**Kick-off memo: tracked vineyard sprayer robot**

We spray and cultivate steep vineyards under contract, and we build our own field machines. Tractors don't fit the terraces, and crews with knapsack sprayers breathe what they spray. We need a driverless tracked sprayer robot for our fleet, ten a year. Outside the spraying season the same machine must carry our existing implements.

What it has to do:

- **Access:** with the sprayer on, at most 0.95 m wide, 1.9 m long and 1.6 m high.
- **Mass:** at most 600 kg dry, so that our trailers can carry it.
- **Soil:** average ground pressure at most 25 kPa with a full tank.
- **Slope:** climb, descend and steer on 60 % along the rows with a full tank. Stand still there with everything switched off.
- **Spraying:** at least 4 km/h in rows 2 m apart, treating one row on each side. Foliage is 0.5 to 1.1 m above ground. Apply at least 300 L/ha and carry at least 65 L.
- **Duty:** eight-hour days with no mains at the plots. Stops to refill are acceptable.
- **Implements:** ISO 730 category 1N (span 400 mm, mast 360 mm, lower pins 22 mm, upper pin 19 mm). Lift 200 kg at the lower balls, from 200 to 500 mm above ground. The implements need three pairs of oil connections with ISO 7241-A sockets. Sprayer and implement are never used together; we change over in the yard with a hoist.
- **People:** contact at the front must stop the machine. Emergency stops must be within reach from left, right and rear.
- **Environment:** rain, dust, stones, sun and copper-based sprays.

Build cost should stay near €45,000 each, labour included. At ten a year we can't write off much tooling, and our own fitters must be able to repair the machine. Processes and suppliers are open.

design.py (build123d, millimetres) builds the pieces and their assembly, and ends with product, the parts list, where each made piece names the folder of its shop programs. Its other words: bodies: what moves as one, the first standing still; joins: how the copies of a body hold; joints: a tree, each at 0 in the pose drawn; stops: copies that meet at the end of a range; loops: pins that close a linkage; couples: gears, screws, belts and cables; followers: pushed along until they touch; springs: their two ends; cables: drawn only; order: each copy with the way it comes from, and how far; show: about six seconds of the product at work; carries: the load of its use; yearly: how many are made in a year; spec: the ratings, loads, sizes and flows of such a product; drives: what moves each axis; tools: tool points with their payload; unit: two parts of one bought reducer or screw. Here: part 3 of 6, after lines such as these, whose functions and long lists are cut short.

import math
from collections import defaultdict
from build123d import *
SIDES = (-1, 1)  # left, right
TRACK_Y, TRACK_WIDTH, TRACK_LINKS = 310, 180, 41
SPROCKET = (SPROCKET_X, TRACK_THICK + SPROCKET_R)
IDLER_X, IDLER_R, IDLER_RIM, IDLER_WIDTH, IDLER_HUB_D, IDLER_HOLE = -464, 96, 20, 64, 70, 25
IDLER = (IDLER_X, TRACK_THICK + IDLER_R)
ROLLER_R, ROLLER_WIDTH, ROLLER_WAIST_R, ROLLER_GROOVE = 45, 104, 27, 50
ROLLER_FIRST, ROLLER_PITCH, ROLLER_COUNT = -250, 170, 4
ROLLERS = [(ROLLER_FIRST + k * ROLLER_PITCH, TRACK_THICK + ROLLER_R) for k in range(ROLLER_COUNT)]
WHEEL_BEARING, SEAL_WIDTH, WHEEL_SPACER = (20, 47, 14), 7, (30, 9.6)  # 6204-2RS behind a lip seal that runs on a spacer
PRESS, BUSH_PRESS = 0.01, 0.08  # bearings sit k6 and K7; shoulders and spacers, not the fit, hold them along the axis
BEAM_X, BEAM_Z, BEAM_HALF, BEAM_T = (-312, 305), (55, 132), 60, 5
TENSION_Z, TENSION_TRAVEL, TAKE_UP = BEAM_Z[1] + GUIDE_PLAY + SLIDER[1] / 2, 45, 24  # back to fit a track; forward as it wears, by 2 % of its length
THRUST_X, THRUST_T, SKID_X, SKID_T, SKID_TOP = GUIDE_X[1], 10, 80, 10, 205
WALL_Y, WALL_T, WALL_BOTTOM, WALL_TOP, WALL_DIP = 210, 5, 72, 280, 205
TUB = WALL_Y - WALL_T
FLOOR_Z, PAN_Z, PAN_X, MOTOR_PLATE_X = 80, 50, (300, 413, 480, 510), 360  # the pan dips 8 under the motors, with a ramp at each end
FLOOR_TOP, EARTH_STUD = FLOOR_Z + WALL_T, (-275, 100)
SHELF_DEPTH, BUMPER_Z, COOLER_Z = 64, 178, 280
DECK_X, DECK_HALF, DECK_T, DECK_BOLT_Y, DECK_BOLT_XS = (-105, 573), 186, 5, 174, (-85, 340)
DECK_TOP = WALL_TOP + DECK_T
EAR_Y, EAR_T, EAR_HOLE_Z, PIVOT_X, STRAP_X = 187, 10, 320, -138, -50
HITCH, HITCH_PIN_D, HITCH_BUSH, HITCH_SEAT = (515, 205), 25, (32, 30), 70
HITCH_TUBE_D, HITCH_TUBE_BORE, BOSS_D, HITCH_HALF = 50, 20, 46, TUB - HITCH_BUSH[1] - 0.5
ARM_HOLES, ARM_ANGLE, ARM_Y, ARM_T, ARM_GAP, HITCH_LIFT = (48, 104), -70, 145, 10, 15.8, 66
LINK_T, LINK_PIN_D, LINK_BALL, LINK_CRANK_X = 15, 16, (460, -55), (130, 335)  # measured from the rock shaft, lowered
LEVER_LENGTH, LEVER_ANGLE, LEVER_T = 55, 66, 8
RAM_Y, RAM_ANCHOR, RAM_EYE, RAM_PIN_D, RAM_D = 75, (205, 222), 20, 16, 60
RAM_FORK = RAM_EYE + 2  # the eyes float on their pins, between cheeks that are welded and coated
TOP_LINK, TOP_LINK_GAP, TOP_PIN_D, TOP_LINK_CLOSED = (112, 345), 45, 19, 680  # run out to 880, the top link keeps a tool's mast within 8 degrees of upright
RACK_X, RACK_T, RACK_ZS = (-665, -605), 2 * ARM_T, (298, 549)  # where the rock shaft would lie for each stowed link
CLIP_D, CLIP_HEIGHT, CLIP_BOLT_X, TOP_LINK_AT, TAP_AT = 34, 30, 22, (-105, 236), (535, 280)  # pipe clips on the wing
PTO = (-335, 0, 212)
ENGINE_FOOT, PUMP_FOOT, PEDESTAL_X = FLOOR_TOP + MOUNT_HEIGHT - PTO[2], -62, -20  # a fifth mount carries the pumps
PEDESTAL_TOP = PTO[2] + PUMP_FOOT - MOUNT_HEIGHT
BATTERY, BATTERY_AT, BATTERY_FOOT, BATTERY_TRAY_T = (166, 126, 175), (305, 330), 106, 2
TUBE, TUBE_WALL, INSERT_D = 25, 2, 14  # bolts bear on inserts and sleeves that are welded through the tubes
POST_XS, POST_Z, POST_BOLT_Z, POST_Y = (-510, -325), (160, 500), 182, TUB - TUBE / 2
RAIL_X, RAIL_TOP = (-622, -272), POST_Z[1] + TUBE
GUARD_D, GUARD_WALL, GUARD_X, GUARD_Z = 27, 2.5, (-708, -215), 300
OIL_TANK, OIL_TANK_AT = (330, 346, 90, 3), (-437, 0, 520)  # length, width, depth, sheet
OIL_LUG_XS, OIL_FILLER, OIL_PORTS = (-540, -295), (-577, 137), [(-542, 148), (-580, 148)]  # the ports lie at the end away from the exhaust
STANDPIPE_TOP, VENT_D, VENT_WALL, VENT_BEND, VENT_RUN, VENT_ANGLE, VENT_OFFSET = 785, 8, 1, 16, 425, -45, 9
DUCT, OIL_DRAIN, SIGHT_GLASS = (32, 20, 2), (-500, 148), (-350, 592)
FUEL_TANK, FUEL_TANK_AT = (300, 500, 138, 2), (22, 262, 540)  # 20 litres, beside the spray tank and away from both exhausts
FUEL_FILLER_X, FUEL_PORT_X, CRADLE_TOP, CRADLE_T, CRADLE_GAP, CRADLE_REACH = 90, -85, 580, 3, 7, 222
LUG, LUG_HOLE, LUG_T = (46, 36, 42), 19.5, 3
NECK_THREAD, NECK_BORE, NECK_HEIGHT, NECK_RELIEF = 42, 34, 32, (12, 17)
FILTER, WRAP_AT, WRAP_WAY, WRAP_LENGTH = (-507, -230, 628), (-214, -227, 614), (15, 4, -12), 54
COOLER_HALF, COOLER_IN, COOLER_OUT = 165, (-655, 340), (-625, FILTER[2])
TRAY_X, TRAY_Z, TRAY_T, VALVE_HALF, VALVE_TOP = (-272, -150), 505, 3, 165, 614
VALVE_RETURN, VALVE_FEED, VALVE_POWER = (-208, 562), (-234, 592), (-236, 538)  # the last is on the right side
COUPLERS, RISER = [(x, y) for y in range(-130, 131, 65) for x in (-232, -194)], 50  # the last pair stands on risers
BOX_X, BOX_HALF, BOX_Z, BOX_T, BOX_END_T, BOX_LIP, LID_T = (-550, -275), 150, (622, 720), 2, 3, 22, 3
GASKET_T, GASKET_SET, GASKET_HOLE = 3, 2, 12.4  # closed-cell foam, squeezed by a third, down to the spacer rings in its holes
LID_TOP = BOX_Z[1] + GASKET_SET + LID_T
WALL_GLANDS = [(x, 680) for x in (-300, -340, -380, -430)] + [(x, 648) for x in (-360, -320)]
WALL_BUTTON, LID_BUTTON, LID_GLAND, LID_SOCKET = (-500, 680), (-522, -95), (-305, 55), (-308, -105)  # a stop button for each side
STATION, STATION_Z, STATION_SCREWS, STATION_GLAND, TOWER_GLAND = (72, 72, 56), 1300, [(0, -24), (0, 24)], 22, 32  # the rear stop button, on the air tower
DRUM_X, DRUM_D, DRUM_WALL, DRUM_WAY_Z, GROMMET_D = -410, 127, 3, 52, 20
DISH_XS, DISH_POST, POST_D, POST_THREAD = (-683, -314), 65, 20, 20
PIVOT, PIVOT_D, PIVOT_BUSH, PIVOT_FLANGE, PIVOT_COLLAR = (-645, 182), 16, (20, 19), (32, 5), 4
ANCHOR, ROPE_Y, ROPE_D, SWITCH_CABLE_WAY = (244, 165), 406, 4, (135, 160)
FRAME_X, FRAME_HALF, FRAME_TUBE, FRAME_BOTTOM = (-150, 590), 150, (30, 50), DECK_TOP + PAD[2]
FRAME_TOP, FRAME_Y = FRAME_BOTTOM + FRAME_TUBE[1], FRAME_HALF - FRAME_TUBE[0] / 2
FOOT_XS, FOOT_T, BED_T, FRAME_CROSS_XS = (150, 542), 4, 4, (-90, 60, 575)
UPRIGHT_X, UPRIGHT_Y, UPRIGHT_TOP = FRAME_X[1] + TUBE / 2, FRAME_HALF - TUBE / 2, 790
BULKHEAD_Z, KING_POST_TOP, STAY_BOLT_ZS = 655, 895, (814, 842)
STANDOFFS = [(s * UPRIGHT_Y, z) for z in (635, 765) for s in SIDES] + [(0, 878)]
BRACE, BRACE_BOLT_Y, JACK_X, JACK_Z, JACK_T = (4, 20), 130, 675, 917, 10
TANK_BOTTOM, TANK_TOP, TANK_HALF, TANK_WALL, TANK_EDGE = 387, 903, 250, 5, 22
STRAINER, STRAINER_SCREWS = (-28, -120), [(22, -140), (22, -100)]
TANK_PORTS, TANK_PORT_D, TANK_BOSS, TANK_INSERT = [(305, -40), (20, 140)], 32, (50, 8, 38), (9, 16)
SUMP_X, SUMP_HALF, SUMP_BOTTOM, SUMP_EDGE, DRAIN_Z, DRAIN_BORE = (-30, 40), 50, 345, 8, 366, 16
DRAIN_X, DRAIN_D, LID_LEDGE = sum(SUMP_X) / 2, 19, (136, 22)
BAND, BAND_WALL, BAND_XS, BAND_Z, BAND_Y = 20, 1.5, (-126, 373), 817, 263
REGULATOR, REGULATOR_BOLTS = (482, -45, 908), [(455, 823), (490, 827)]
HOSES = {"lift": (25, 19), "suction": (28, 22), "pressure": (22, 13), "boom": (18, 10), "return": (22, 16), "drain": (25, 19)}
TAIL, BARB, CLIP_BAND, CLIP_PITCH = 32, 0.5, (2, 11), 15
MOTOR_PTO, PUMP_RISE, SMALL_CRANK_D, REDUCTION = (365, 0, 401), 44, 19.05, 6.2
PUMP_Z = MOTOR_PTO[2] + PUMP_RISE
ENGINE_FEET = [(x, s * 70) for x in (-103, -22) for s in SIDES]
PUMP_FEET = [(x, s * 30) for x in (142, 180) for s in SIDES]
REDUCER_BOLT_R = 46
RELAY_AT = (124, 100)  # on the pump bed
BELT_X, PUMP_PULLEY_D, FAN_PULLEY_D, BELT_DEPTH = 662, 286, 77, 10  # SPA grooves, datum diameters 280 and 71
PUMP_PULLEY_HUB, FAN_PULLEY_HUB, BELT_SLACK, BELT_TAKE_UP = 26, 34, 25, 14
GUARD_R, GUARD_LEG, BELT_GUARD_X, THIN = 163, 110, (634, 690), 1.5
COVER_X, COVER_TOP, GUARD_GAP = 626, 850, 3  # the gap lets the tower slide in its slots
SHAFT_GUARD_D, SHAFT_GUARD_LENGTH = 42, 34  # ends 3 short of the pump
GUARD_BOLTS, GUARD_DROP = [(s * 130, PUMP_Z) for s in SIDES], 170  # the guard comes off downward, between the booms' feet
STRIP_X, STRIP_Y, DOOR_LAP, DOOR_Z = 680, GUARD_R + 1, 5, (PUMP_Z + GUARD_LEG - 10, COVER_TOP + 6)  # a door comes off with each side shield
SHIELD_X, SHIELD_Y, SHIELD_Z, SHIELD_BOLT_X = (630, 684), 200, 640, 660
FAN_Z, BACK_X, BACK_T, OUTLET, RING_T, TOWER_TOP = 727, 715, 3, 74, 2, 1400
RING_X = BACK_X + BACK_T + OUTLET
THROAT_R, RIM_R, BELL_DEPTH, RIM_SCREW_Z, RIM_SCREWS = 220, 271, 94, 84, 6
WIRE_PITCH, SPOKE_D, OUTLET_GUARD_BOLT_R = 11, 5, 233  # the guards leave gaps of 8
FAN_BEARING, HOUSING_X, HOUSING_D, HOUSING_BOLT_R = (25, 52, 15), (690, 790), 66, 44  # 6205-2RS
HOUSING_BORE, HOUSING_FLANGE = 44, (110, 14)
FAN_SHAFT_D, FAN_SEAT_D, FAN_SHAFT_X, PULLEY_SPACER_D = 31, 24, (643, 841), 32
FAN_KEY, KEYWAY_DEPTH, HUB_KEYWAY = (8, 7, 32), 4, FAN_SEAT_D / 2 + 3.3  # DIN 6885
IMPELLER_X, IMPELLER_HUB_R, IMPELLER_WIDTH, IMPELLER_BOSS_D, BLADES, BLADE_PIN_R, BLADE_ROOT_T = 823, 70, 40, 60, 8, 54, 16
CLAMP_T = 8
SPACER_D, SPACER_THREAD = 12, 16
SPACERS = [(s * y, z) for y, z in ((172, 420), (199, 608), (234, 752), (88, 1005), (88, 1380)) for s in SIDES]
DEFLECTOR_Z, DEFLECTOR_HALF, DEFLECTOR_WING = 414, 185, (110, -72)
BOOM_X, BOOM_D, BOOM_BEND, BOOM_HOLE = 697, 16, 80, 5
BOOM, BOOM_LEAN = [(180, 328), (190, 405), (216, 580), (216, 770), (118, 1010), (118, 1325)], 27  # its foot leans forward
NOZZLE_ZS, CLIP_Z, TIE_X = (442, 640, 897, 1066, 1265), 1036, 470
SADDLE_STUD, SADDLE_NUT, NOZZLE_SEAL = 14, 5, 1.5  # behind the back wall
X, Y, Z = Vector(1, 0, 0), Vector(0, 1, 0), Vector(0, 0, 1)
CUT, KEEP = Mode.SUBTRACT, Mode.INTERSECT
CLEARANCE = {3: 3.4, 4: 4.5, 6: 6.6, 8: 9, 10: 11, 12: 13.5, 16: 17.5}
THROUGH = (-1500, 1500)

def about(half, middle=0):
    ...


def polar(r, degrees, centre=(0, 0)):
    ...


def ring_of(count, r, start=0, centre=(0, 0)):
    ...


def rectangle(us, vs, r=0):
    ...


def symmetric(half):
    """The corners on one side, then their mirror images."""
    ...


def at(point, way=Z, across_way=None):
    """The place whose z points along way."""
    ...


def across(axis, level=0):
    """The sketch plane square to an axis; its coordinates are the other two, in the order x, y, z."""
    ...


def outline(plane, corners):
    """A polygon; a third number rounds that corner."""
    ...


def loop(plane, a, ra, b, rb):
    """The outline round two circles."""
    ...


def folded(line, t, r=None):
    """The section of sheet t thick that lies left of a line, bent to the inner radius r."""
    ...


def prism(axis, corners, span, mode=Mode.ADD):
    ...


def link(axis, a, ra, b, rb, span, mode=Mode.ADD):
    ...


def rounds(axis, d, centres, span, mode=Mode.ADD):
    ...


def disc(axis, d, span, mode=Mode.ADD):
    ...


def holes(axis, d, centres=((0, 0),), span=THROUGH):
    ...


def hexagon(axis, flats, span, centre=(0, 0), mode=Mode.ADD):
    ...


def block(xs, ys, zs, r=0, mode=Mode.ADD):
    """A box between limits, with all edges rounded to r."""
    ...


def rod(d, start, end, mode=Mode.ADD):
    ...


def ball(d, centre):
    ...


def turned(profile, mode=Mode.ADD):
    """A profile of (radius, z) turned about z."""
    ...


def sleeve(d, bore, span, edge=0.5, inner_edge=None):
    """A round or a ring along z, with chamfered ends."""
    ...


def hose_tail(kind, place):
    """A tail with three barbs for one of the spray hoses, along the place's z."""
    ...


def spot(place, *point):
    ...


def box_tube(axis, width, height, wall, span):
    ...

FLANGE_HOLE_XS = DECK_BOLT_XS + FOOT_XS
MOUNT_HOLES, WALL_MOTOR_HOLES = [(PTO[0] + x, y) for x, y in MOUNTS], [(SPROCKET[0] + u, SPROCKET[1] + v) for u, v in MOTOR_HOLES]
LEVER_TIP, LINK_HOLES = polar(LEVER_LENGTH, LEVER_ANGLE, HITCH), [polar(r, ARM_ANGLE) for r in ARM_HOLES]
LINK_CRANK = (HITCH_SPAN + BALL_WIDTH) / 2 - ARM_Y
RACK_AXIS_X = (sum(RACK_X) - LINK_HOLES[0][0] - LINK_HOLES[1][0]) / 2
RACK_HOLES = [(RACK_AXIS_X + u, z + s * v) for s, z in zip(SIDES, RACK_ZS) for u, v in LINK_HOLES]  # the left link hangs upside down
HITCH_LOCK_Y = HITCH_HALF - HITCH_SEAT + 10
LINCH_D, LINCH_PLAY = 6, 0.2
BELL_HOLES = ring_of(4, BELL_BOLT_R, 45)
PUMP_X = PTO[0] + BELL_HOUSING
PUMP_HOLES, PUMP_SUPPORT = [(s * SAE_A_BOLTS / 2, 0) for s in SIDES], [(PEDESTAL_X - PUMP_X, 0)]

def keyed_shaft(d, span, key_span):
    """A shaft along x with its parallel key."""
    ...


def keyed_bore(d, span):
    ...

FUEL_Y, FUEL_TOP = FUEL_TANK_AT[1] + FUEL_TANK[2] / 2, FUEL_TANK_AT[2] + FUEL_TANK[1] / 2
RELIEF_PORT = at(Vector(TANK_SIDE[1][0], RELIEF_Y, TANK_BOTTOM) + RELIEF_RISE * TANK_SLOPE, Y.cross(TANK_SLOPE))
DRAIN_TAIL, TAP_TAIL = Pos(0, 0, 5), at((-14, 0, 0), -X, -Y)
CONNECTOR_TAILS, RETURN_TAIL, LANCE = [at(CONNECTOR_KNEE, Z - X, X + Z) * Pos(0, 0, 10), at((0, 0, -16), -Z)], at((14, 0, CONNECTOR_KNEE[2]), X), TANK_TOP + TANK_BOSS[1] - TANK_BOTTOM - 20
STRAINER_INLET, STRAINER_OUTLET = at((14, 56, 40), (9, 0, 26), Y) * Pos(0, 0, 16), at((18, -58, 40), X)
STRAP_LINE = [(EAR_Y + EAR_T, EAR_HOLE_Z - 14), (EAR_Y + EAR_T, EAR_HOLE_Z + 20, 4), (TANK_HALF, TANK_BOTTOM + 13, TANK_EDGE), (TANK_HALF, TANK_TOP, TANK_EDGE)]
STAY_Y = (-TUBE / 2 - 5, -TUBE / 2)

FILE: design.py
def make_band_stay():
    start, (near, far), (low, high) = BAND_XS[1] + BAND / 2, about(15, UPRIGHT_X), STAY_BOLT_ZS
    with BuildPart() as part:
        prism("y", [(start, BAND_Z - 17), (near, high - 18, 6), (near, low - 14, 4), (far, low - 14, 4), (far, high + 17, 4), (start, BAND_Z + 15)], STAY_Y)
        holes("y", CLEARANCE[8], [(UPRIGHT_X, z) for z in STAY_BOLT_ZS])
        holes("y", CLEARANCE[6], REGULATOR_BOLTS)
    return part.part


def make_band_brace():
    """With the stay it makes a triangle that holds the band sideways."""
    (t, height), start, end = BRACE, BAND_XS[1] + BAND / 2, FRAME_X[1] - BACK_T
    with BuildPart() as part:
        prism("z", folded([(end - t, BRACE_BOLT_Y + 13), (end - t, BRACE_BOLT_Y - 22), (start, 20), (start, -8)], t), about(height / 2, BAND_Z))
        holes("x", CLEARANCE[8], [(BRACE_BOLT_Y, BAND_Z)])
    return part.part


def make_rail_tie():
    """Holds a boom's hose to the frame."""
    inner = [(FRAME_HALF - FRAME_TUBE[0], FRAME_BOTTOM, 3), (FRAME_HALF, FRAME_BOTTOM, 3), (189, 360, 9), (179, 378, 9), (FRAME_HALF - FRAME_TUBE[0], FRAME_TOP, 3)]
    with BuildPart() as part:
        with BuildSketch(across("x")):
            add(outline(Plane.XY, inner))
            offset(amount=1.2)
        extrude(amount=2.5, both=True)
        prism("x", inner, about(3), CUT)
    return part.part


REGULATOR_BACK = STAY_Y[0] - REGULATOR[1]
REGULATOR_HOLES = [(x - REGULATOR[0], z - REGULATOR[2]) for x, z in REGULATOR_BOLTS]
SECTION_XS, GAUGE_X, G_QUARTER, G_HALF = (-74, 48), -30, 13.157, 20.955
INLET_TAIL, BYPASS_TAIL, SECTION_TAILS = at((0, -48, -16), -Z, Y), at((0, 18, 0), Y, -X), [at((x, 0, -34), -Z, Y) for x in SECTION_XS]


def make_regulator():
    with BuildPart() as part:
        disc("x", 26, (-88, 66))
        hexagon("x", 32, (18, 32))
        rounds("y", 42, [(0, 0)], (-26, 18))
        rod(22, (0, -20, 0), (0, -48, 0))  # inlet
        ball(26, (0, -48, 0))
        rod(22, (0, -48, 0), INLET_TAIL.position)
        hose_tail("pressure", INLET_TAIL)
        hose_tail("return", BYPASS_TAIL)
        rounds("z", 20, [(GAUGE_X, 0)], (0, 37))
        holes("z", G_QUARTER, [(GAUGE_X, 0)], (25, 37))
        for x, tail in zip(SECTION_XS, SECTION_TAILS):  # a tap and a hose tail for each boom
            rounds("z", 30, [(x, 0)], (-18, 20))
            rounds("z", 8, [(x, 0)], (20, 28))
            hexagon("z", 20, (tail.position.Z, 0), (x, 0))
            hose_tail("boom", tail)
        block((-40, 20), (REGULATOR_BACK - 14, REGULATOR_BACK), (-98, -16))
        block((-36, -24), (0, REGULATOR_BACK), (-22, 0))
        holes("y", 6, REGULATOR_HOLES, (REGULATOR_BACK - 14, REGULATOR_BACK))
    return part.part


def make_gauge():
    with BuildPart() as part:
        rounds("y", 58, [(0, 29.5)], about(15))
        fillet(part.edges().filter_by(GeomType.CIRCLE), 6)
        rounds("y", 26, [(4, 27)], (-22, -14))
        disc("z", 16, (0, 7))
        disc("z", G_QUARTER, (-11, 0))
        rounds("z", 20, [(-10, 0)], (48, 59))  # bleed tap
        rounds("z", 8, [(-10, 0)], (59, 67))
    return part.part


def make_tap_handle():
    with BuildPart() as part:
        disc("z", 16, (0, 10))
        prism("y", symmetric([(8, 2), (19, 8, 2), (19, 24, 4), (9, 24, 3), (5, 10)]), about(4))
        holes("z", 7.96, span=(0, 8))
    return part.part


def make_valve_coil():
    with BuildPart() as part:
        block(about(15), (-30, 0), about(16), 3)
    return part.part


# Sprayer engine and pump: drawn about the crankshaft, at the engine's output face

REDUCER_HOLES = ring_of(4, REDUCER_BOLT_R, 45)
DELIVERY_TAIL, SUCTION_TAIL, SAFETY_TAIL = at((204, -98, 126), Z, -X), Pos(196, 62, 124), Pos(0, 0, 48)
SAFETY_KNEE, SAFETY_THREAD = (215, 96, 66), 13
SAFETY_PORT = at(SAFETY_KNEE, Y - X, Z) * Pos(0, 0, 20)


def make_small_crankcase():
    with BuildPart() as cylinder:
        block(about(42), about(38), (50, 205), 8)
        for z in range(100, 185, 12):
            prism("z", rectangle(about(54), about(48), 10), (z, z + 4))
    with BuildPart() as part:
        block((-125, 0), about(88), (-88, 62), 12)
        block((-122, -4), about(92), (-100, -84), 3)
        with Locations(Pos(-62, 0, 0) * Rot(-65, 0, 0)):
            add(cylinder.part)
        for z in (-40, -18, 4, 26, 46):  # ribs
            block((-112, -6), (-94, -80), (z, z + 4))
        block((-40, -34), (-96, -80), (-60, 52))
        block((-88, -64), (-106, -80), (8, 42), 3)  # oil alert unit
        rod(24, (-16, -70, -62), (-14, -108, -48))  # dipstick
        rounds("z", 14, [(x, y) for x in (-116, -24) for y in (-76, 30)], (50, 82))
        holes("x", SMALL_CRANK_D + 0.1, span=(-45, 0))
        holes("x", 8, REDUCER_HOLES, (-16, 0))
        holes("z", 8, ENGINE_FEET, (-100, -84))
    return part.part


def make_small_cowl():
    with BuildPart() as part:
        prism("x", [(-105, -70, 30), (105, -70, 30), (175, 50, 20), (165, 78, 8), (-105, 78, 30)], (-185, -125))
        fillet(part.faces().sort_by(Axis.X)[0].edges(), 8)
        with BuildPart() as starter:
            rounds("x", 176, [(-8, -4)], (-226, -183))
            fillet(starter.faces().sort_by(Axis.X)[0].edges(), 16)
            for y, z in ring_of(20, 88, 0, (-8, -4)):
                holes("x", 9, [(y, z)], (-210, -192))
        rounds("y", 28, [(-146, 36)], (-114, -100))  # stop switch
    return part.part


def make_small_fuel_tank():
    with BuildPart() as part:
        loft([outline(across("z", z), rectangle((-195 + inset, -2 - inset), (-142 + inset, 58 - inset), 32 - inset))
              for z, inset in ((82, 22), (88, 11), (100, 5), (134, 0), (185, 5), (198, 11), (204, 24))], ruled=True)
        prism("z", rectangle((-198, 1), (-145, 61), 34), (132, 137))  # seam
    return part.part


def make_small_fuel_cap():
    with BuildPart() as part:
        sleeve(72, 0, (0, 17), 3)
        holes("z", 12, ring_of(8, 39))
    return part.part


def make_small_silencer():
    with BuildPart() as part:
        block((-190, -100), (70, 185), (124, 172), 14)  # air cleaner
        block((-95, 22), (70, 195), (126, 174), 12)
        block((-108, -88), (100, 170), (134, 160))
        block((-150, -130), (120, 150), (78, 130))
    return part.part


def make_small_crankshaft():
    with BuildPart() as part:
        keyed_shaft(SMALL_CRANK_D, (-44.5, 48), (16, 48))
    return part.part


def make_stop_relay():
    with BuildPart() as part:
        block(about(10), (-10, 16), (0, 2))
        block(about(15), (14, 44), (0, 34), 2)
        holes("z", CLEARANCE[8])
    return part.part


def make_spray_pump():
    with BuildPart() as head:
        block(about(37), about(40), (40, 84), 6)
        block(about(34), about(36), (82, 106), 9)
        rounds("z", 11, [(a * 27, b * 29) for a in SIDES for b in SIDES], (84, 108))
    with BuildPart() as part:
        prism("x", rectangle(about(43), about(43), 10), (0, 10))
        disc("x", 66, (0, 62))
        rounds("x", 160, [(0, PUMP_RISE)], (60, 100))  # gear case
        rounds("x", 16, ring_of(6, 76, 0, (0, PUMP_RISE)), (56, 96))
        rounds("x", 76, [(0, PUMP_RISE)], (100, 130))
        rounds("x", 104, [(0, PUMP_RISE)], (125, 222))
        with Locations(*[Pos(166, 0, PUMP_RISE) * Rot(angle, 0, 0) for angle in (0, 120, 240)]):
            add(head.part)
        rounds("x", 178, [(0, PUMP_RISE)], (206, 224))  # manifold
        rounds("z", 44, [(212, 10)], (100, 180))  # air damper
        rod(26, (204, -40, 98), (204, -108, 98))  # delivery
        link("y", (186, 98), 9, (222, 98), 9, (-84, -70))  # its flange, with two bolts
        for x in (186, 222):
            hexagon("y", 12, (-89, -84), (x, 98))
        rod(16, (204, -98, 98), DELIVERY_TAIL.position)
        hexagon("z", 20, (114, DELIVERY_TAIL.position.Z), (204, -98))
        hose_tail("pressure", DELIVERY_TAIL)
        rod(30, (196, 62, 90), SUCTION_TAIL.position)
        hose_tail("suction", SUCTION_TAIL)
        rod(18, Vector(SAFETY_KNEE) - 26 * Y, SAFETY_KNEE)
        ball(29, SAFETY_KNEE)
        rod(28, SAFETY_KNEE, SAFETY_PORT.position)
        rod(G_HALF, SAFETY_PORT.position, spot(SAFETY_PORT, 0, 0, -SAFETY_THREAD), CUT)
        block((130, 192), about(42), (-50, 0))
        holes("x", 36.2, span=(0, 62))
        holes("x", 16, span=(60, 92))
        holes("x", 78, [(0, PUMP_RISE)], (66, 92))
        holes("x", 25.1, [(0, PUMP_RISE)], (90, 230))
        holes("x", CLEARANCE[8], REDUCER_HOLES, (0, 10))
        holes("z", 8, PUMP_FEET, (-50, -34))
    return part.part


def make_safety_valve():
    """Opens from the pump's delivery side to the tank if the regulator's way is blocked."""
    with BuildPart() as part:
        disc("z", G_HALF, (1 - SAFETY_THREAD, 0))
        hexagon("z", 27, (0, 12))
        disc("z", 26, (12, SAFETY_TAIL.position.Z))
        hose_tail("drain", SAFETY_TAIL)
    return part.part


def make_reducer_pinion():
    with BuildPart() as part:
        disc("x", 36, (12, 61))
        disc("x", 2 * PUMP_RISE / (REDUCTION + 1), (61, 90))
        keyed_bore(SMALL_CRANK_D, (12, 50))
    return part.part

def make_spray_pump_shaft():
    hub = about(PUMP_PULLEY_HUB / 2, BELT_X - MOTOR_PTO[0])
    with BuildPart() as part:
        disc("x", 2 * PUMP_RISE * REDUCTION / (REDUCTION + 1) - 0.6, (66.5, 91.5))
        keyed_shaft(25, (90, hub[1]), hub)
    return part.part


def make_oil_pot():
    with BuildPart() as part:
        disc("z", 42, (0, 28))
    return part.part


def make_oil_pot_cap():
    with BuildPart() as part:
        sleeve(54, 0, (28, 45), 2)
    return part.part


def pulley(d, bore, hub_d, hub):
    r = d / 2
    disc("x", d, about(10))
    disc("x", hub_d, about(hub / 2))
    revolve(outline(Plane.XY, symmetric([(6.5, r), (3.5, r - BELT_DEPTH)])), Axis.X, mode=CUT)
    keyed_bore(bore, about(hub / 2))


def make_pump_pulley():
    with BuildPart() as part:
        pulley(PUMP_PULLEY_D, 25, 60, PUMP_PULLEY_HUB)
        holes("x", 70, ring_of(6, 82))
    return part.part


def make_fan_pulley():
    with BuildPart() as part:
        pulley(FAN_PULLEY_D, FAN_SEAT_D - 4 * PRESS, 44, FAN_PULLEY_HUB)
        block(about(FAN_PULLEY_HUB / 2), about(FAN_KEY[0] / 2), (0, HUB_KEYWAY), mode=CUT)
    return part.part


def make_belt():
    big, small, rise = PUMP_PULLEY_D / 2, FAN_PULLEY_D / 2, FAN_Z - PUMP_Z
    with BuildPart() as part:
        path = loop(Plane.YZ, (0, 0), big, (0, rise), small).wire()
        sweep(outline(Plane.XZ, symmetric([(6.5, -big), (3.5, BELT_DEPTH - big)])), Wire([*path.edges()]), is_frenet=False)
    return part.part


def make_guard_band():
    with BuildPart() as part:
        link("x", (0, 0), GUARD_R, (0, 2 * GUARD_LEG), GUARD_R, BELT_GUARD_X)
        link("x", (0, 0), GUARD_R - THIN, (0, 2 * GUARD_LEG), GUARD_R - THIN, BELT_GUARD_X, CUT)
        block(THROUGH, THROUGH, (GUARD_LEG, THROUGH[1]), mode=CUT)
    return part.part


def make_guard_back():
    """Its lip reaches the back wall."""
    with BuildPart() as part:
        link("x", (0, 0), GUARD_R, (0, 2 * GUARD_LEG), GUARD_R, (0, THIN))
        block(THROUGH, THROUGH, (GUARD_LEG - 10, THROUGH[1]), mode=CUT)
        prism("y", folded([(BACK_X - BELT_GUARD_X[1] - 1, GUARD_LEG), (0, GUARD_LEG), (0, GUARD_LEG - 10)], THIN), about(GUARD_R))
    return part.part


def make_guard_strip():
    """Stands on the back wall; a door laps its edge, and is bolted to its tab."""
    (bottom, top), (low, high), tab = DOOR_Z, about(16, SHIELD_Z), SHIELD_BOLT_X - 16
    with BuildPart() as part:
        prism("y", [(BACK_X, bottom), (BACK_X, top), (STRIP_X, top), (STRIP_X, high, 4), (tab, high, 4), (tab, low, 4), (STRIP_X, low, 4), (STRIP_X, bottom)], about(BACK_T / 2))
        holes("y", CLEARANCE[8], [(SHIELD_BOLT_X, SHIELD_Z)])
    return part.part


def make_guard_door():
    """Shuts a side of the belt's room. With it off, the belt is hooked on the fan's pulley, and pressed while it is tensioned."""
    with BuildPart() as part:
        prism("y", rectangle((COVER_X + THIN + GUARD_GAP, STRIP_X + DOOR_LAP), DOOR_Z, 3), about(THIN / 2))
        holes("y", CLEARANCE[8], [(SHIELD_BOLT_X, SHIELD_Z)])
    return part.part


def make_guard_spacer():
    with BuildPart() as part:
        sleeve(SPACER_D, 6, (0, BACK_X - BELT_GUARD_X[1] - THIN))
    return part.part


def make_belt_cover():
    """Shuts the belt's room at the front and the top."""
    with BuildPart() as part:
        prism("y", folded([(BACK_X - GUARD_GAP, COVER_TOP), (COVER_X, COVER_TOP), (COVER_X, COVER_TOP - 20)], THIN), about(GUARD_R))
        prism("x", symmetric([(GUARD_R, PUMP_Z), (SHIELD_Y, 530), (SHIELD_Y, 750), (GUARD_R, COVER_TOP - 10)]), (COVER_X, COVER_X + THIN))
        rounds("x", 2 * GUARD_R, [(0, PUMP_Z)], (COVER_X, COVER_X + THIN))
        holes("x", 36, [(0, PUMP_Z)])
        holes("x", POST_D + 0.4, STANDOFFS[:-1])
    return part.part


def make_shaft_guard():
    """Covers the pump's shaft between the pump and the belt cover."""
    with BuildPart() as part:
        disc("x", SHAFT_GUARD_D, (-SHAFT_GUARD_LENGTH, 0))
        holes("x", SHAFT_GUARD_D - 2 * THIN)
    return part.part


def make_side_shield():
    with BuildPart() as part:
        prism("x", folded([(-26, -212), (0, -115, 600), (0, 115, 600), (-26, 212)], THIN), SHIELD_X)
        holes("y", CLEARANCE[8], [(SHIELD_BOLT_X, 0)])
    return part.part


DOOR_Y = STRIP_Y + BACK_T + THIN


def make_shield_spacer():
    with BuildPart() as part:
        sleeve(POST_D, CLEARANCE[8], (0, SHIELD_Y - DOOR_Y))
    return part.part


# Fan, air tower and booms

HOUSING_HOLES = ring_of(4, HOUSING_BOLT_R, 45)
KEY_XS = (BELT_X, IMPELLER_X - 8)
OUTLET_GUARD_BOLTS = ring_of(4, OUTLET_GUARD_BOLT_R, 0, (0, FAN_Z))


def on_boom(z):
    """The boom's y at a height, and its slope from upright."""
    (y0, z0), (y1, z1) = next((a, b) for a, b in zip(BOOM, BOOM[1:]) if z <= b[1])
    return y0 + (y1 - y0) * (z - z0) / (z1 - z0), math.degrees(math.atan2(y1 - y0, z1 - z0))


NOZZLES = [(s * on_boom(z)[0], z) for s in SIDES for z in NOZZLE_ZS]


def make_back_wall():
    with BuildPart() as part:
        prism("x", symmetric([(208, 400, 15), (248, 600, 200), (248, 785, 200), (142, 1020, 200), (142, TOWER_TOP, 20)]), (0, BACK_T))
        holes("x", HOUSING_D + 0.4, [(0, FAN_Z)])
        holes("x", CLEARANCE[8], [(y, FAN_Z + z) for y, z in HOUSING_HOLES])
        holes("x", CLEARANCE[6], SPACERS + GUARD_BOLTS)
        holes("x", 14, NOZZLES)
        holes("x", 20.5, [(TOWER_GLAND, STATION_Z)])
        for y, z in STANDOFFS:  # slots to tension the belt
            link("x", (y, z - BELT_TAKE_UP), CLEARANCE[8] / 2, (y, z + BELT_SLACK), CLEARANCE[8] / 2, THROUGH, CUT)
    return part.part


def make_mast():
    with BuildPart() as part:
        box_tube("z", TUBE, TUBE, THIN, (JACK_Z - 2, TOWER_TOP - 10))
    return part.part


def make_jack_lug():
    """Its screw bears on the top standoff, and lifts the tower to tension the belt."""
    with BuildPart() as part:
        prism("z", [(BACK_X - TUBE, -10), (BACK_X - TUBE, 10), (JACK_X - 11, 10, 6), (JACK_X - 11, -10, 6)], (0, JACK_T))
        holes("z", 8, [(JACK_X, 0)])
    return part.part


def make_fan_ring():
    with BuildPart() as part:
        rounds("x", 2 * THROAT_R + 48, [(0, FAN_Z)], (0, RING_T))
        prism("x", symmetric([(DEFLECTOR_HALF, DEFLECTOR_Z - 6, 5), (DEFLECTOR_HALF, 525, 10), (120, 525), (120, TOWER_TOP, 20)]), (0, RING_T))
        holes("x", 2 * THROAT_R - 10, [(0, FAN_Z)])
        holes("x", CLEARANCE[6], OUTLET_GUARD_BOLTS + [(y, STATION_Z + z) for y, z in STATION_SCREWS])
        holes("x", 21, [(STATION_GLAND, STATION_Z)])
    return part.part


def make_outlet_spacer():
    with BuildPart() as part:
        sleeve(SPACER_D, 0, (0, OUTLET))
        holes("z", 6, span=(0, SPACER_THREAD))
    return part.part


def make_deflector():
    (out, drop), half = DEFLECTOR_WING, DEFLECTOR_HALF
    wing = math.hypot(out, drop)
    with BuildPart() as flap:
        prism("z", [(3, 25), (OUTLET, 25), (OUTLET + 20, 0.45 * wing, 8), (OUTLET + 4, wing, 5), (8, wing, 5), (-4, 0.45 * wing, 8)], (-THIN, 0))
    with BuildPart() as part:
        slope = math.degrees(math.atan2(drop, out))
        tip = polar(25, slope, (half, 0))
        prism("x", folded(symmetric([tip, (half, 0)]), THIN), (3, OUTLET))
        wing_place = Pos(0, half, 0) * Rot(slope, 0, 0)
        add(wing_place * flap.part)
        add(mirror(wing_place * flap.part, Plane.XZ, mode=Mode.PRIVATE))
    return part.part


def make_tower_cap():
    with BuildPart() as part:
        prism("z", rectangle((3, OUTLET), about(110), 3), (0, THIN))
    return part.part


BELL = [(THROAT_R - 5, THIN), (THROAT_R, THIN, 3.5), (THROAT_R, 36, 50), (RIM_R, 74, 8), (RIM_R, BELL_DEPTH)]  # its inner face


def make_fan_bell():
    with BuildPart() as part:
        turned(folded(BELL[::-1], THIN))
        for x, y in ring_of(RIM_SCREWS // 2, 2 * RIM_R):
            rod(CLEARANCE[6], (x, y, RIM_SCREW_Z), (-x, -y, RIM_SCREW_Z), CUT)
    return part.part


def wire_rings(first, limit):
    """Wire of 3 mm on spokes that lie in z = 0."""
    for r in range(first, limit, WIRE_PITCH):
        turned(ring_of(6, 1.7, 0, (r, 3)))


def make_outlet_guard():
    with BuildPart() as part:
        wire_rings(40, THROAT_R)
        for x, y in ring_of(4, 1):
            rod(SPOKE_D, (38 * x, 38 * y, 0), ((OUTLET_GUARD_BOLT_R - 6) * x, (OUTLET_GUARD_BOLT_R - 6) * y, 0))
        rounds("z", 16, ring_of(4, OUTLET_GUARD_BOLT_R), about(SPOKE_D / 2 + 0.5))
        holes("z", CLEARANCE[6], ring_of(4, OUTLET_GUARD_BOLT_R))
    return part.part


def make_fan_guard():
    with BuildPart() as part:
        wire_rings(51, RIM_R - 4)
        disc("z", 84, (0, 3))
        for x, y in ring_of(RIM_SCREWS, 1):
            rod(SPOKE_D, (30 * x, 30 * y, 0), ((RIM_R - 12) * x, (RIM_R - 12) * y, 0))
            rod(12, ((RIM_R - 16) * x, (RIM_R - 16) * y, 0), ((RIM_R - 0.1) * x, (RIM_R - 0.1) * y, 0))
            rod(6, ((RIM_R - 13) * x, (RIM_R - 13) * y, 0), (RIM_R * x, RIM_R * y, 0), CUT)
    return part.part


def make_bearing_housing():
    (front, rear), (_, outer, width), flange = HOUSING_X, FAN_BEARING, BACK_X + BACK_T
    seat = (outer - PRESS) / 2
    with BuildPart() as part:
        sleeve(HOUSING_D, HOUSING_BORE, HOUSING_X)
        sleeve(HOUSING_FLANGE[0], HOUSING_D - 6, (flange, flange + HOUSING_FLANGE[1]))
        for end, inward in ((front, 1), (rear, -1)):
            turned([(0, end), (seat + 1, end), (seat, end + inward), (seat, end + inward * width), (0, end + inward * width)], CUT)
        holes("z", 8, HOUSING_HOLES)
    return part.part


def make_fan_shaft():
    (front, rear), (bore, _, width) = HOUSING_X, FAN_BEARING
    key_width, _, key_length = FAN_KEY
    with BuildPart() as part:
        sleeve(FAN_SEAT_D, 0, FAN_SHAFT_X, 1)
        turned([(0, front - 1), (FAN_SEAT_D / 2, front - 1), ((bore + PRESS) / 2, front), ((bore + PRESS) / 2, rear - 1), (FAN_SEAT_D / 2, rear), (0, rear)])
        sleeve(FAN_SHAFT_D, 0, (front + width, rear - width))
        for z in KEY_XS:
            link("y", (0, z - (key_length - key_width) / 2), key_width / 2, (0, z + (key_length - key_width) / 2), key_width / 2, (FAN_SEAT_D / 2 - KEYWAY_DEPTH, FAN_SEAT_D), CUT)
        holes("z", 8, span=(FAN_SHAFT_X[1] - POST_THREAD, FAN_SHAFT_X[1]))
    return part.part


def make_pulley_spacer():
    """Hands the fan's thrust from the pulley to the front bearing."""
    with BuildPart() as part:
        sleeve(PULLEY_SPACER_D, FAN_SEAT_D + 0.1, (BELT_X + FAN_PULLEY_HUB / 2, HOUSING_X[0]), 1)
    return part.part


BLADE_SCREWS, CLAMP_TOP = ring_of(BLADES, BLADE_PIN_R), BLADE_ROOT_T / 2 + CLAMP_T


def make_impeller_hub():
    nose, bore = HOUSING_X[1] - IMPELLER_X, FAN_SEAT_D / 2 + 0.01
    with BuildPart() as part:
        sleeve(2 * IMPELLER_HUB_R, 0, (-IMPELLER_WIDTH / 2, -BLADE_ROOT_T / 2), 1)
        sleeve(IMPELLER_BOSS_D, 0, (-BLADE_ROOT_T, IMPELLER_WIDTH / 2), 1)
        sleeve(33, 0, (nose, 0))
        turned([(0, nose), (bore + 0.5, nose), (bore, nose + 0.5), (bore, IMPELLER_WIDTH), (0, IMPELLER_WIDTH)], CUT)
        block(about(FAN_KEY[0] / 2), (0, HUB_KEYWAY), THROUGH, mode=CUT)
        holes("z", 6, BLADE_SCREWS)
    return part.part


def make_hub_clamp():
    """Slides on the hub's boss, and squeezes the blades' flat roots against its flange."""
    with BuildPart() as part:
        disc("z", 2 * IMPELLER_HUB_R, (0, CLAMP_T))
        holes("z", IMPELLER_BOSS_D + 0.3)
        holes("z", CLEARANCE[6], BLADE_SCREWS)
    return part.part


BLADE_ROWS = [(73, 52, 44, 12), (120, 66, 34, 8), (170, 74, 27, 5.5), (THROAT_R - 7, 76, 23, 4)]  # radius, chord, pitch angle, thickness


def make_blade():
    with BuildPart() as part:
        for r, chord, angle, thickness in BLADE_ROWS:
            with BuildSketch(Plane.YZ.offset(r).rotated((-angle, 0, 0))):
                with BuildLine():
                    for side, camber in ((1, 0.8), (-1, 0.2)):
                        ThreePointArc((-chord / 2, side * 0.6), (0, side * camber * thickness), (chord / 2, side * 0.6))
                        Line((side * chord / 2, -0.6), (side * chord / 2, 0.6))
                make_face()
        loft()
        with BuildSketch(across("z")):  # the roots fill a ring round the hub's boss, so none can swivel
            Polygon((0.3, 0), *[polar(100, s * 180 / BLADES, (0.3, 0)) for s in SIDES], align=None)
            Circle(IMPELLER_HUB_R + 7, mode=KEEP)
            Circle(IMPELLER_BOSS_D / 2 + 0.1, mode=CUT)
        extrude(amount=BLADE_ROOT_T / 2, both=True)
        holes("z", CLEARANCE[6], [(BLADE_PIN_R, 0)])
    return part.part


def boom_line(side):
    return [Vector(0 if k else -BOOM_LEAN, side * y, z) for k, (y, z) in enumerate(BOOM)]


def make_right_boom():
    with BuildPart() as part:
        with BuildLine() as path:
            FilletPolyline(*boom_line(1), radius=BOOM_BEND)
        with BuildSketch(Plane(origin=(0, *BOOM[-1]), z_dir=Z)):
            Circle(BOOM_D / 2)
            Circle(BOOM_D / 2 - THIN, mode=CUT)
        sweep(path=path.line)
        holes("x", BOOM_HOLE, [(on_boom(z)[0], z) for z in NOZZLE_ZS], (0, BOOM_D))
    return part.part


def make_left_boom():
    return mirror(make_right_boom(), Plane.XZ)


def make_boom_saddle():
    reach = BACK_X - BOOM_X
    with BuildPart() as part:
        disc("z", BOOM_D + 6, about(17))
        disc("x", 20, (0, reach))
        disc("x", G_QUARTER, (0, reach + BACK_T + SADDLE_STUD))
        holes("z", BOOM_D + 0.1)
        block((-20, 0), about(BOOM_D / 2 + 0.05), about(20), mode=CUT)
        holes("x", BOOM_HOLE, span=(0, 50))
    return part.part


def make_boom_cap():
    with BuildPart() as part:
        sleeve(BOOM_D + 3, 0, (-12, 3), 1)
        holes("z", BOOM_D + 0.1, span=(-12, 0))
    return part.part


TAIL_KNEE = (0, 0, 12)
BOOM_TAIL = at(TAIL_KNEE, X) * Pos(0, 0, 12)


def make_hose_tail():
    with BuildPart() as part:
        hexagon("z", 22, (-14, 4))
        disc("z", 17, (4, 21))
        rod(14, TAIL_KNEE, BOOM_TAIL.position)
        hose_tail("boom", BOOM_TAIL)
        holes("z", BOOM_D + 0.1, span=(-14, 0))
        holes("z", 11, span=(0, 18))
        rod(7, TAIL_KNEE, spot(BOOM_TAIL, 0, 0, TAIL), CUT)
    return part.part


NOZZLE_HEADS = (24, 54)


def make_nozzle_holder():
    """Its swivel nut draws it onto a flat seal at the end of the saddle's stud, at any aim."""
    with BuildPart() as part:
        hexagon("x", 18, (SADDLE_NUT + 1, SADDLE_STUD))
        disc("x", 16, (SADDLE_STUD, 64))
        rounds("y", 18, [(x, 0) for x in NOZZLE_HEADS], (-10, 26))
        for x in NOZZLE_HEADS:
            hexagon("y", 21, (20, 34), (x, 0))
        holes("x", G_QUARTER, span=(0, SADDLE_STUD + NOZZLE_SEAL))
        holes("x", 5, span=(0, 58))
        holes("y", 4, [(NOZZLE_HEADS[1], 0)], (0, 34))  # the other head is shut off
    return part.part


def make_nozzle_tip():
    with BuildPart() as part:
        rounds("y", 13, [(NOZZLE_HEADS[1], 0)], (34, 37))
        holes("y", 0.8, [(NOZZLE_HEADS[1], 0)])
    return part.part


def make_boom_clip():
    with BuildPart() as part:
        block((-22, 18), about(15), about(11), 3)
        rod(9, (-20, 0, 4), (-40, 0, 4))
        holes("z", BOOM_D)
        block((0, 20), about(BOOM_D / 2), about(12), mode=CUT)
    return part.part


# Where the copies stand


def turned_to(side):
    """For a piece drawn on the right side and used on both."""
    return Rot(0, 0, 90 - 90 * side)


def flipped_to(side):
    return Rot(90 - 90 * side, 0, 0)


def on_side(points, y):
    """Places at (x, z) on both sides of the robot, pointing outward."""
    return [at((x, s * y, z), s * Y) for s in SIDES for x, z in points]


def on_top(points, z, way=Z):
    return [at((x, y, z), way) for x, y in points]


def on_end(points, x, way=X):
    return [at((x, y, z), way) for y, z in points]


def shifted(places, points, z):
    return [place * Pos(u, v, z) for place in places for u, v in points]


UNITS = [Pos(0, s * TRACK_Y, 0) for s in SIDES]
DRIVES = on_side([SPROCKET], WALL_Y)
ROLLER_PLACES = [at((x, s * TRACK_Y, z), s * Y) for s in SIDES for x, z in ROLLERS]
IDLER_PLACES = on_side([IDLER], TRACK_Y)
WHEEL_ENDS = [place * flipped_to(end) * Pos(0, 0, width / 2 - SEAL_WIDTH) for places, width in ((ROLLER_PLACES, ROLLER_WIDTH), (IDLER_PLACES, IDLER_WIDTH)) for place in places for end in SIDES]
TENSIONERS = [unit * Pos(0, 0, TENSION_Z) for unit in UNITS]
HITCH_AXIS, ENGINE, SMALL_ENGINE = at((HITCH[0], 0, HITCH[1]), Y), Pos(PTO), Pos(MOTOR_PTO)
RAM_CHEEK_YS = [RAM_Y + s * (RAM_FORK + LEVER_T) / 2 for s in SIDES]
RAM_GRIP, LINK_GRIP, TOP_GRIP = RAM_FORK + 2 * LEVER_T, ARM_GAP + 2 * ARM_T, TOP_LINK_GAP + 2 * LEVER_T
RAM_PINS = [at((x, RAM_Y - RAM_GRIP / 2, z), -Y) for x, z in (RAM_ANCHOR, LEVER_TIP)]
LINKS = [Pos(RACK_AXIS_X, TUB + RACK_T + LINK_T / 2, z) * flipped_to(s) for s, z in zip(SIDES, RACK_ZS)]
HOOKS = [place * Pos(LINK_BALL[0], s * LINK_CRANK, LINK_BALL[1]) for s, place in zip(SIDES, LINKS)]
LINK_PINS, TOP_PIN = [at((x, TUB + LINK_GRIP - (ARM_GAP - LINK_T) / 2, z), Y, -X) for x, z in RACK_HOLES], at((TOP_LINK[0], -TOP_GRIP / 2, TOP_LINK[1]), -Y, Z)
LINCH_PINS = [place * Pos(0, 0, -grip - LINCH_D / 2 - LINCH_PLAY) for places, grip in ((LINK_PINS, LINK_GRIP), ([TOP_PIN], TOP_GRIP)) for place in places]
FUEL_TANK_PLACE = at(FUEL_TANK_AT, Y)
NECKS = [Pos(*OIL_FILLER, STANDPIPE_TOP - NECK_HEIGHT), Pos(FUEL_FILLER_X, FUEL_Y, FUEL_TOP)]
OIL_LUGS = [Pos(x, s * POST_Y, RAIL_TOP) * turned_to(s) for s in SIDES for x in OIL_LUG_XS]
FUEL_LUGS = [Pos(FUEL_TANK_AT[0] + s * (FUEL_TANK[0] / 2 + LUG_HOLE), FUEL_Y, CRADLE_TOP) * Rot(0, 0, -90 * s) for s in SIDES]
PORT_BOSSES = [*on_top([*OIL_PORTS, OIL_DRAIN], OIL_TANK_AT[2], -Z), on_side([SIGHT_GLASS], OIL_TANK[1] / 2)[1], Pos(FUEL_PORT_X, FUEL_Y, FUEL_TOP)]
*_, OIL_DRAIN_PLACE, SIGHT_GLASS_PLACE, PICK_UP = shifted(PORT_BOSSES, [(0, 0)], 16)
WRAP_PLACE = Plane(origin=WRAP_AT, z_dir=WRAP_WAY).location
COUPLER_PLACES = on_top(COUPLERS[:-2], VALVE_TOP) + on_top(COUPLERS[-2:], VALVE_TOP + RISER)
PIVOTS = [(PIVOT[0], s * PIVOT[1]) for s in SIDES]
RETURN_WAY = Vector(VALVE_RETURN[0] - COOLER_IN[0], 0, VALVE_RETURN[1] - COOLER_IN[1]).normalized()
RETURN_ELBOWS = [at((COOLER_IN[0], -COOLER_HALF, COOLER_IN[1]), -Y, RETURN_WAY), at((VALVE_RETURN[0], -VALVE_HALF, VALVE_RETURN[1]), -Y, -RETURN_WAY)]
FEED_PLACE = at((VALVE_FEED[0], -VALVE_HALF, VALVE_FEED[1]), -Y) * Rot(0, 0, -38)
POWER_PLACE = at((VALVE_POWER[0], VALVE_HALF, VALVE_POWER[1]), Y) * Rot(0, 0, 38)
BATTERY_PLACE = Pos(*BATTERY_AT, DECK_TOP + BATTERY_TRAY_T)
GLANDS = [at((x, BOX_HALF, z), Y) for x, z in WALL_GLANDS] + [Pos(*LID_GLAND, LID_TOP), at((BACK_X, TOWER_GLAND, STATION_Z), -X)]
BUTTONS, STATION_PLACE = [on_side([WALL_BUTTON], BOX_HALF)[1], Pos(*LID_BUTTON, LID_TOP)], at((RING_X + RING_T, 0, STATION_Z), X)
ROPE_ENDS = on_side([ANCHOR], TRACK_Y + BEAM_HALF + EAR_T)
FAN_AXIS, IMPELLER, BELL_PLACE = (at((x, 0, FAN_Z), X) for x in (0, IMPELLER_X, RING_X + RING_T))
FAN_BEARINGS = [FAN_AXIS * Pos(0, 0, x) for x in (HOUSING_X[0], HOUSING_X[1] - FAN_BEARING[2])]
NOZZLE_PLACES = [Pos(BOOM_X, y, z) * Rot(-on_boom(z)[1] if y > 0 else 180 + on_boom(z)[1], 0, 0) for y, z in NOZZLES]
BOOM_FEET = [at(end + BOOM_X * X, end - knee, Y.cross(end - knee)) for end, knee, *_ in map(boom_line, SIDES)]
STRAP_A, STRAP_B = (Vector(STRAP_X, -y, z) for y, z, _ in STRAP_LINE[1:3])
BOSS_TOP, STRAINER_PLACE, DRAIN = TANK_TOP + TANK_BOSS[1], Pos(*STRAINER, TANK_TOP + GASKET_SET), at((DRAIN_X, SUMP_HALF, DRAIN_Z), Y)
RETURN_PLACE, TAP_PLACE = Pos(*TANK_PORTS[1], BOSS_TOP), Pos(*TAP_AT, DECK_TOP + CLIP_HEIGHT)
RELAY_PLACE = Pos(MOTOR_PTO[0] + RELAY_AT[0], RELAY_AT[1], FRAME_TOP + BED_T)
CONNECTOR_PLACE, SAFETY_PLACE, TIE_PLACE = Pos(*TANK_PORTS[0], BOSS_TOP), SMALL_ENGINE * SAFETY_PORT, at((504, -118, 868), (89, 48, -50), Vector(89, 48, -50).cross(Z))
HOSE_ENDS = {"lift": [CONNECTOR_PLACE * CONNECTOR_TAILS[0], STRAINER_PLACE * STRAINER_INLET, CONNECTOR_PLACE * CONNECTOR_TAILS[1]],
             "suction": [STRAINER_PLACE * STRAINER_OUTLET, SMALL_ENGINE * SUCTION_TAIL], "pressure": [SMALL_ENGINE * DELIVERY_TAIL, Pos(REGULATOR) * INLET_TAIL],
             "boom": [end for tail, foot_place in zip(SECTION_TAILS, BOOM_FEET) for end in (Pos(REGULATOR) * tail, foot_place * BOOM_TAIL)],
             "return": [Pos(REGULATOR) * BYPASS_TAIL, RETURN_PLACE * RETURN_TAIL],
             "drain": [DRAIN * DRAIN_TAIL, TAP_PLACE * TAP_TAIL, SAFETY_PLACE * SAFETY_TAIL, RELIEF_PORT * DRAIN_TAIL]}
GROMMETS = [at((DRUM_X + s * (DRUM_D / 2 - 2), 0, LID_TOP + DRUM_WAY_Z), s * X) for s in SIDES] + on_side([SWITCH_CABLE_WAY], WALL_Y - WALL_T / 2)[1:]
RATCHET = at((STRAP_A + STRAP_B) / 2, X.cross(STRAP_B - STRAP_A), X) * Pos(0, 0, 2)


# Order of assembly. fitted collects the places of the fasteners as they go in.
# Screws in tapped holes and weld nuts are set with medium thread lock, which also seals the box floor; the others have lock nuts.

fitted = defaultdict(list)


def copies(piece, *numbers):
    return [f"{piece}-{n}" for n in numbers or (1,)]


def series(piece, count, first=1):
    return copies(piece, *range(first, first + count))


def put(names, way=Z, travel=300, **more):
    return {"put": [names] if isinstance(names, str) else names, "from": list(Vector(way)), "travel": travel, **more}


def slide_in(names, *moves):
    return {"put": [names] if isinstance(names, str) else names, "path": [list(Vector(move)) for move in moves]}


def group(name, *steps):
    return {"group": name, "steps": list(steps)}


def fit(piece, places, travel, inboard=0):
    """Steps that put in copies of a fastener, each along its own axis and side by side; under a lip they come from inboard."""
    ways = defaultdict(list)
    for place in places:
        fitted[piece].append(place)
        ways[tuple(round(v, 6) for v in place.z_axis.direction), math.copysign(1, place.position.Y)].append(f"{piece}-{len(fitted[piece])}")
    return [slide_in(names, Vector(way) * travel, -side * inboard * Y) if inboard else put(names, way, travel) for (way, side), names in ways.items()]


def bolts(d, length, places, grip=None, kind="Bolt"):
    """Bolts into tapped holes, or through a grip into lock nuts."""
    steps = fit(f"{kind} M{d}x{length}", places, length + 2)
    if grip:
        steps += fit(f"Lock nut M{d}", [place * Pos(0, 0, -grip) * flipped_to(-1) for place in places], length - grip + 2)
    return steps


def clips(kind, ends=(0, 1), along=0):
    return fit(f"Hose clip {HOSES[kind][0]}", [HOSE_ENDS[kind][k] * Pos(0, 0, along) for k in ends], TAIL)


def names_in(steps):
    return [name for step in steps for name in (step.get("put") or names_in(step["steps"])) if not name.startswith("@")]


def one(piece, k):
    return f"{piece}-{k + 1}"


def wheel_group(name, wheel, axle_copy, k, side):
    """A wheel with its axle, and a bearing, a spacer and a seal at each end."""
    steps = [put(wheel), put(axle_copy, Y, 130)]
    for n, end in zip((2 * k, 2 * k + 1), SIDES):
        steps += [put([one("Wheel bearing inner", n), one("Wheel bearing outer", n)], side * end * Y, 40),
                  put(one("Wheel spacer", n), side * end * Y, 20), put(one("Wheel seal", n), side * end * Y, 20)]
    return [group(name, *steps)]


SIDE_NAMES = ("left", "right")
WHEELS = [(f"{SIDE_NAMES[k // ROLLER_COUNT]} roller {k % ROLLER_COUNT + 1}", one("Roller", k), one("Roller axle", k), k // ROLLER_COUNT, place) for k, place in enumerate(ROLLER_PLACES)]
WHEELS += [(f"{SIDE_NAMES[k]} idler", one("Idler", k), one("Idler axle", k), k, place) for k, place in enumerate(IDLER_PLACES)]
WALLS = ("Left wall-1", "Right wall-1")
bodies, joins, order = defaultdict(list, chassis=[]), [], []


def join(how, first, *others):
    joins.extend([first, other, how] for other in others)

# The chassis is welded with its track beams, bored for the hitch, and coated; the seats of the wheel spacers are masked.
for k, side in enumerate(SIDES):
    flange_nuts = fit("Weld nut M8", on_top([(x, side * DECK_BOLT_Y) for x in FLANGE_HOLE_XS], WALL_TOP - WALL_T, -Z), 20)
    thrust_nut = fit("Weld nut M16", [TENSIONERS[k] * at((THRUST_X, 0, 0), -X, Z)], 20)
    ears, webs, beam_parts = series("Ear", 2, 2 * k + 1), series("Beam web", 2, 2 * k + 1), [one("Guide tube", k), one("Track skid", k)]
    order += [group(f"{SIDE_NAMES[k]} wall", put(WALLS[k]), *flange_nuts, put(one("Motor plate", k), -side * Y, 60), put(one("Hitch boss", k), -side * Y, 40), put(ears, Z, 40)),
              group(f"{SIDE_NAMES[k]} beam", put(one("Beam", k)), put(webs, -Z, 90), put(beam_parts, Z, 60), put(one("Rope lug", k), side * Y, 30),
                    group(f"{SIDE_NAMES[k]} thrust plate", put(one("Thrust plate", k)), *thrust_nut), put(f"@{SIDE_NAMES[k]} thrust plate", X, 20))]
    join("weld", WALLS[k], *names_in(flange_nuts), one("Motor plate", k), *ears, "Floor-1", *series("Cross tube", 2), *series("Nose shelf", 2), "Ram beam-1")
    join("weld", one("Motor plate", k), one("Hitch boss", k), "Floor-1", "Tail bar-1")
    join("weld", one("Beam", k), *beam_parts, *webs, one("Thrust plate", k), one("Rope lug", k), *series("Cross tube", 2))
    join("weld", one("Thrust plate", k), *names_in(thrust_nut), one("Guide tube", k))
    join("press", one("Hitch boss", k), one("Hitch bush", k))
join("weld", "Floor-1", "Pump pedestal-1")
join("weld", "Ram beam-1", *series("Ram lug", 2), *series("Top link lug", 2))
pivot_nuts = fit("Weld nut M8", on_top(PIVOTS, BUMPER_Z - WALL_T, -Z), 20)
join("weld", "Nose shelf-1", *names_in(pivot_nuts))
order += [group("lower shelf", put("Nose shelf-1"), *pivot_nuts),
          put("Floor-1"), put("Pump pedestal-1", Z, 20), put("@left wall", -Y), put("@right wall", Y), put(series("Cross tube", 2), Y, 520), put("@lower shelf", -X, 100), put("Nose shelf-2", -X, 100),
          put("Ram beam-1", -X, 700), put(series("Ram lug", 2), Z, 80), put("Tail bar-1", X, 60), put(series("Top link lug", 2), Z, 60), put("@left beam", -Y), put("@right beam", Y)]

# Hitch
join("weld", "Rock tube-1", *series("Lift arm", 4), *series("Lift lever", 2))
cross_bolts = bolts(8, 65, on_top([(HITCH[0], s * HITCH_LOCK_Y) for s in SIDES], HITCH[1] + HITCH_TUBE_D / 2), HITCH_TUBE_D)
pin_steps = [fit("Ram pin", [place], RAM_GRIP + 22) + fit("Washer M12", [place * Pos(0, 0, -RAM_GRIP) * flipped_to(-1)], 22) + fit("Lock nut M12", [place * Pos(0, 0, -RAM_GRIP - 2.5) * flipped_to(-1)], 19)
             for place in RAM_PINS]
order += [group("lift frame", put("Rock tube-1"), put("Lift lever-1", Y, 130), put("Lift lever-2", Y, 100), put(series("Lift arm", 2), -Y, 60), put(series("Lift arm", 2, 3), Y, 60)),
          put("Hitch bush-1", Y, 35), put("Hitch bush-2", -Y, 35), put("@lift frame", X, 200), put("Hitch pin-1", -Y, 110), put("Hitch pin-2", Y, 110), *cross_bolts,
          put(["Ram barrel-1", "Ram rod-1"], Z, 100), *pin_steps[0], *pin_steps[1]]
bodies["hitch"] = ["Rock tube-1", *series("Lift arm", 4), *series("Lift lever", 2), *series("Hitch pin", 2), *names_in(cross_bolts + pin_steps[1])]
bodies["ram barrel"], bodies["ram rod"] = ["Ram barrel-1"], ["Ram rod-1"]

# Power pack
ENGINE_PARTS = ["Engine block-1", "Engine shroud-1", *series("Rocker cover", 2), *series("Cylinder baffle", 2), "Silencer-1", "Crankshaft-1"]
COUPLING = ["Engine coupling-1", "Coupling spider-1", "Pump coupling-1"]
join("press", "Crankshaft-1", "Engine coupling-1")  # keyed, and clamped by the hub's own screw
join("press", "Pump stack shaft-1", "Pump coupling-1")  # likewise
bodies["crankshaft"] = ["Crankshaft-1", *COUPLING, "Pump stack shaft-1"]
MOUNT_PLACES = on_top(MOUNT_HOLES, FLOOR_TOP) + [Pos(PEDESTAL_X, 0, PEDESTAL_TOP)]
order += [*bolts(8, 20, on_top([EARTH_STUD], FLOOR_Z, -Z), WALL_T),  # on a spot scraped bare
          group("pumps", put(["Pump stack-1", "Pump stack shaft-1"]), put(COUPLING[2], -X, 50)),  # each hub is clamped on its shaft before the housing hides it
          group("power pack", put(ENGINE_PARTS), put(series("Engine mount", 4), -Z, 30), put(COUPLING[:2], X, 60), put("Bell housing-1", X, 120),
                *bolts(10, 25, shifted([ENGINE * at((0, 0, 0), X)], BELL_HOLES, 12)), put("@pumps", X, 80),
                *bolts(10, 30, shifted([at((PUMP_X, 0, PTO[2]), X)], PUMP_HOLES, 14)), put("Engine mount-5", -Z, 30)),
          slide_in("@power pack", (-20, 0, 10), 400 * Z), *bolts(8, 12, [place * Pos(0, 0, -WALL_T) * flipped_to(-1) for place in MOUNT_PLACES])]

# Side frames
for k, side in enumerate(SIDES):
    posts = series("Frame post", 2, 2 * k + 1)
    rail_nuts = fit("Tube insert", on_top([(x, side * POST_Y) for x in OIL_LUG_XS], RAIL_TOP), 30)
    post_nuts = fit("Tube insert", [at((x, side * TUB, POST_BOLT_Z), side * Y) for x in POST_XS], 30)
    plugs = fit("Tube plug", [at((x, side * (TUB + GUARD_D / 2), GUARD_Z), end * X) for x, end in zip(GUARD_X, SIDES)], 16)
    join("press", one("Guard tube", k), *names_in(plugs))
    joins += [[post, nut, "weld"] for post, nut in zip(posts, names_in(post_nuts))]
    rack = ["Link rack-1"] if side > 0 else []
    join("weld", one("Top rail", k), *posts, *names_in(rail_nuts), *rack)
    join("weld", one("Guard tube", k), *posts, one("Frame bracket", k), *rack)
    order += [group(f"{SIDE_NAMES[k]} frame", put(one("Top rail", k)), *rail_nuts, put(posts, -Z, 30), *post_nuts, put(one("Guard tube", k), side * Y, 30), put(one("Frame bracket", k), -side * Y, 30),
                    *[put(name, Z, 30) for name in rack]),
              slide_in(f"@{SIDE_NAMES[k]} frame", 48 * Z, side * 200 * Y), *plugs]
order += [*bolts(8, 20, on_side([(x, POST_BOLT_Z) for x in POST_XS], WALL_Y)), *bolts(10, 20, on_side([(PIVOT_X, EAR_HOLE_Z)], TUB))]

# Wheels, tensioners, drives and tracks
for k, (name, wheel, axle_copy, unit, place) in enumerate(WHEELS):
    order += wheel_group(name, wheel, axle_copy, k, SIDES[unit])
    bodies[name] = [wheel, *series("Wheel bearing outer", 2, 2 * k + 1), *series("Wheel seal", 2, 2 * k + 1)]
    join("press", wheel, *bodies[name][1:])
    join("press", axle_copy, *series("Wheel bearing inner", 2, 2 * k + 1))
order += [put(f"@{name}", -Z, 130) for name, *_ in WHEELS[:-2]]
order += fit("Washer M12", shifted(ROLLER_PLACES, [(0, 0)], BEAM_HALF), 10) + bolts(12, 140, shifted(ROLLER_PLACES, [(0, 0)], BEAM_HALF + 2.5), 2 * BEAM_HALF + 2.5, "Screw")
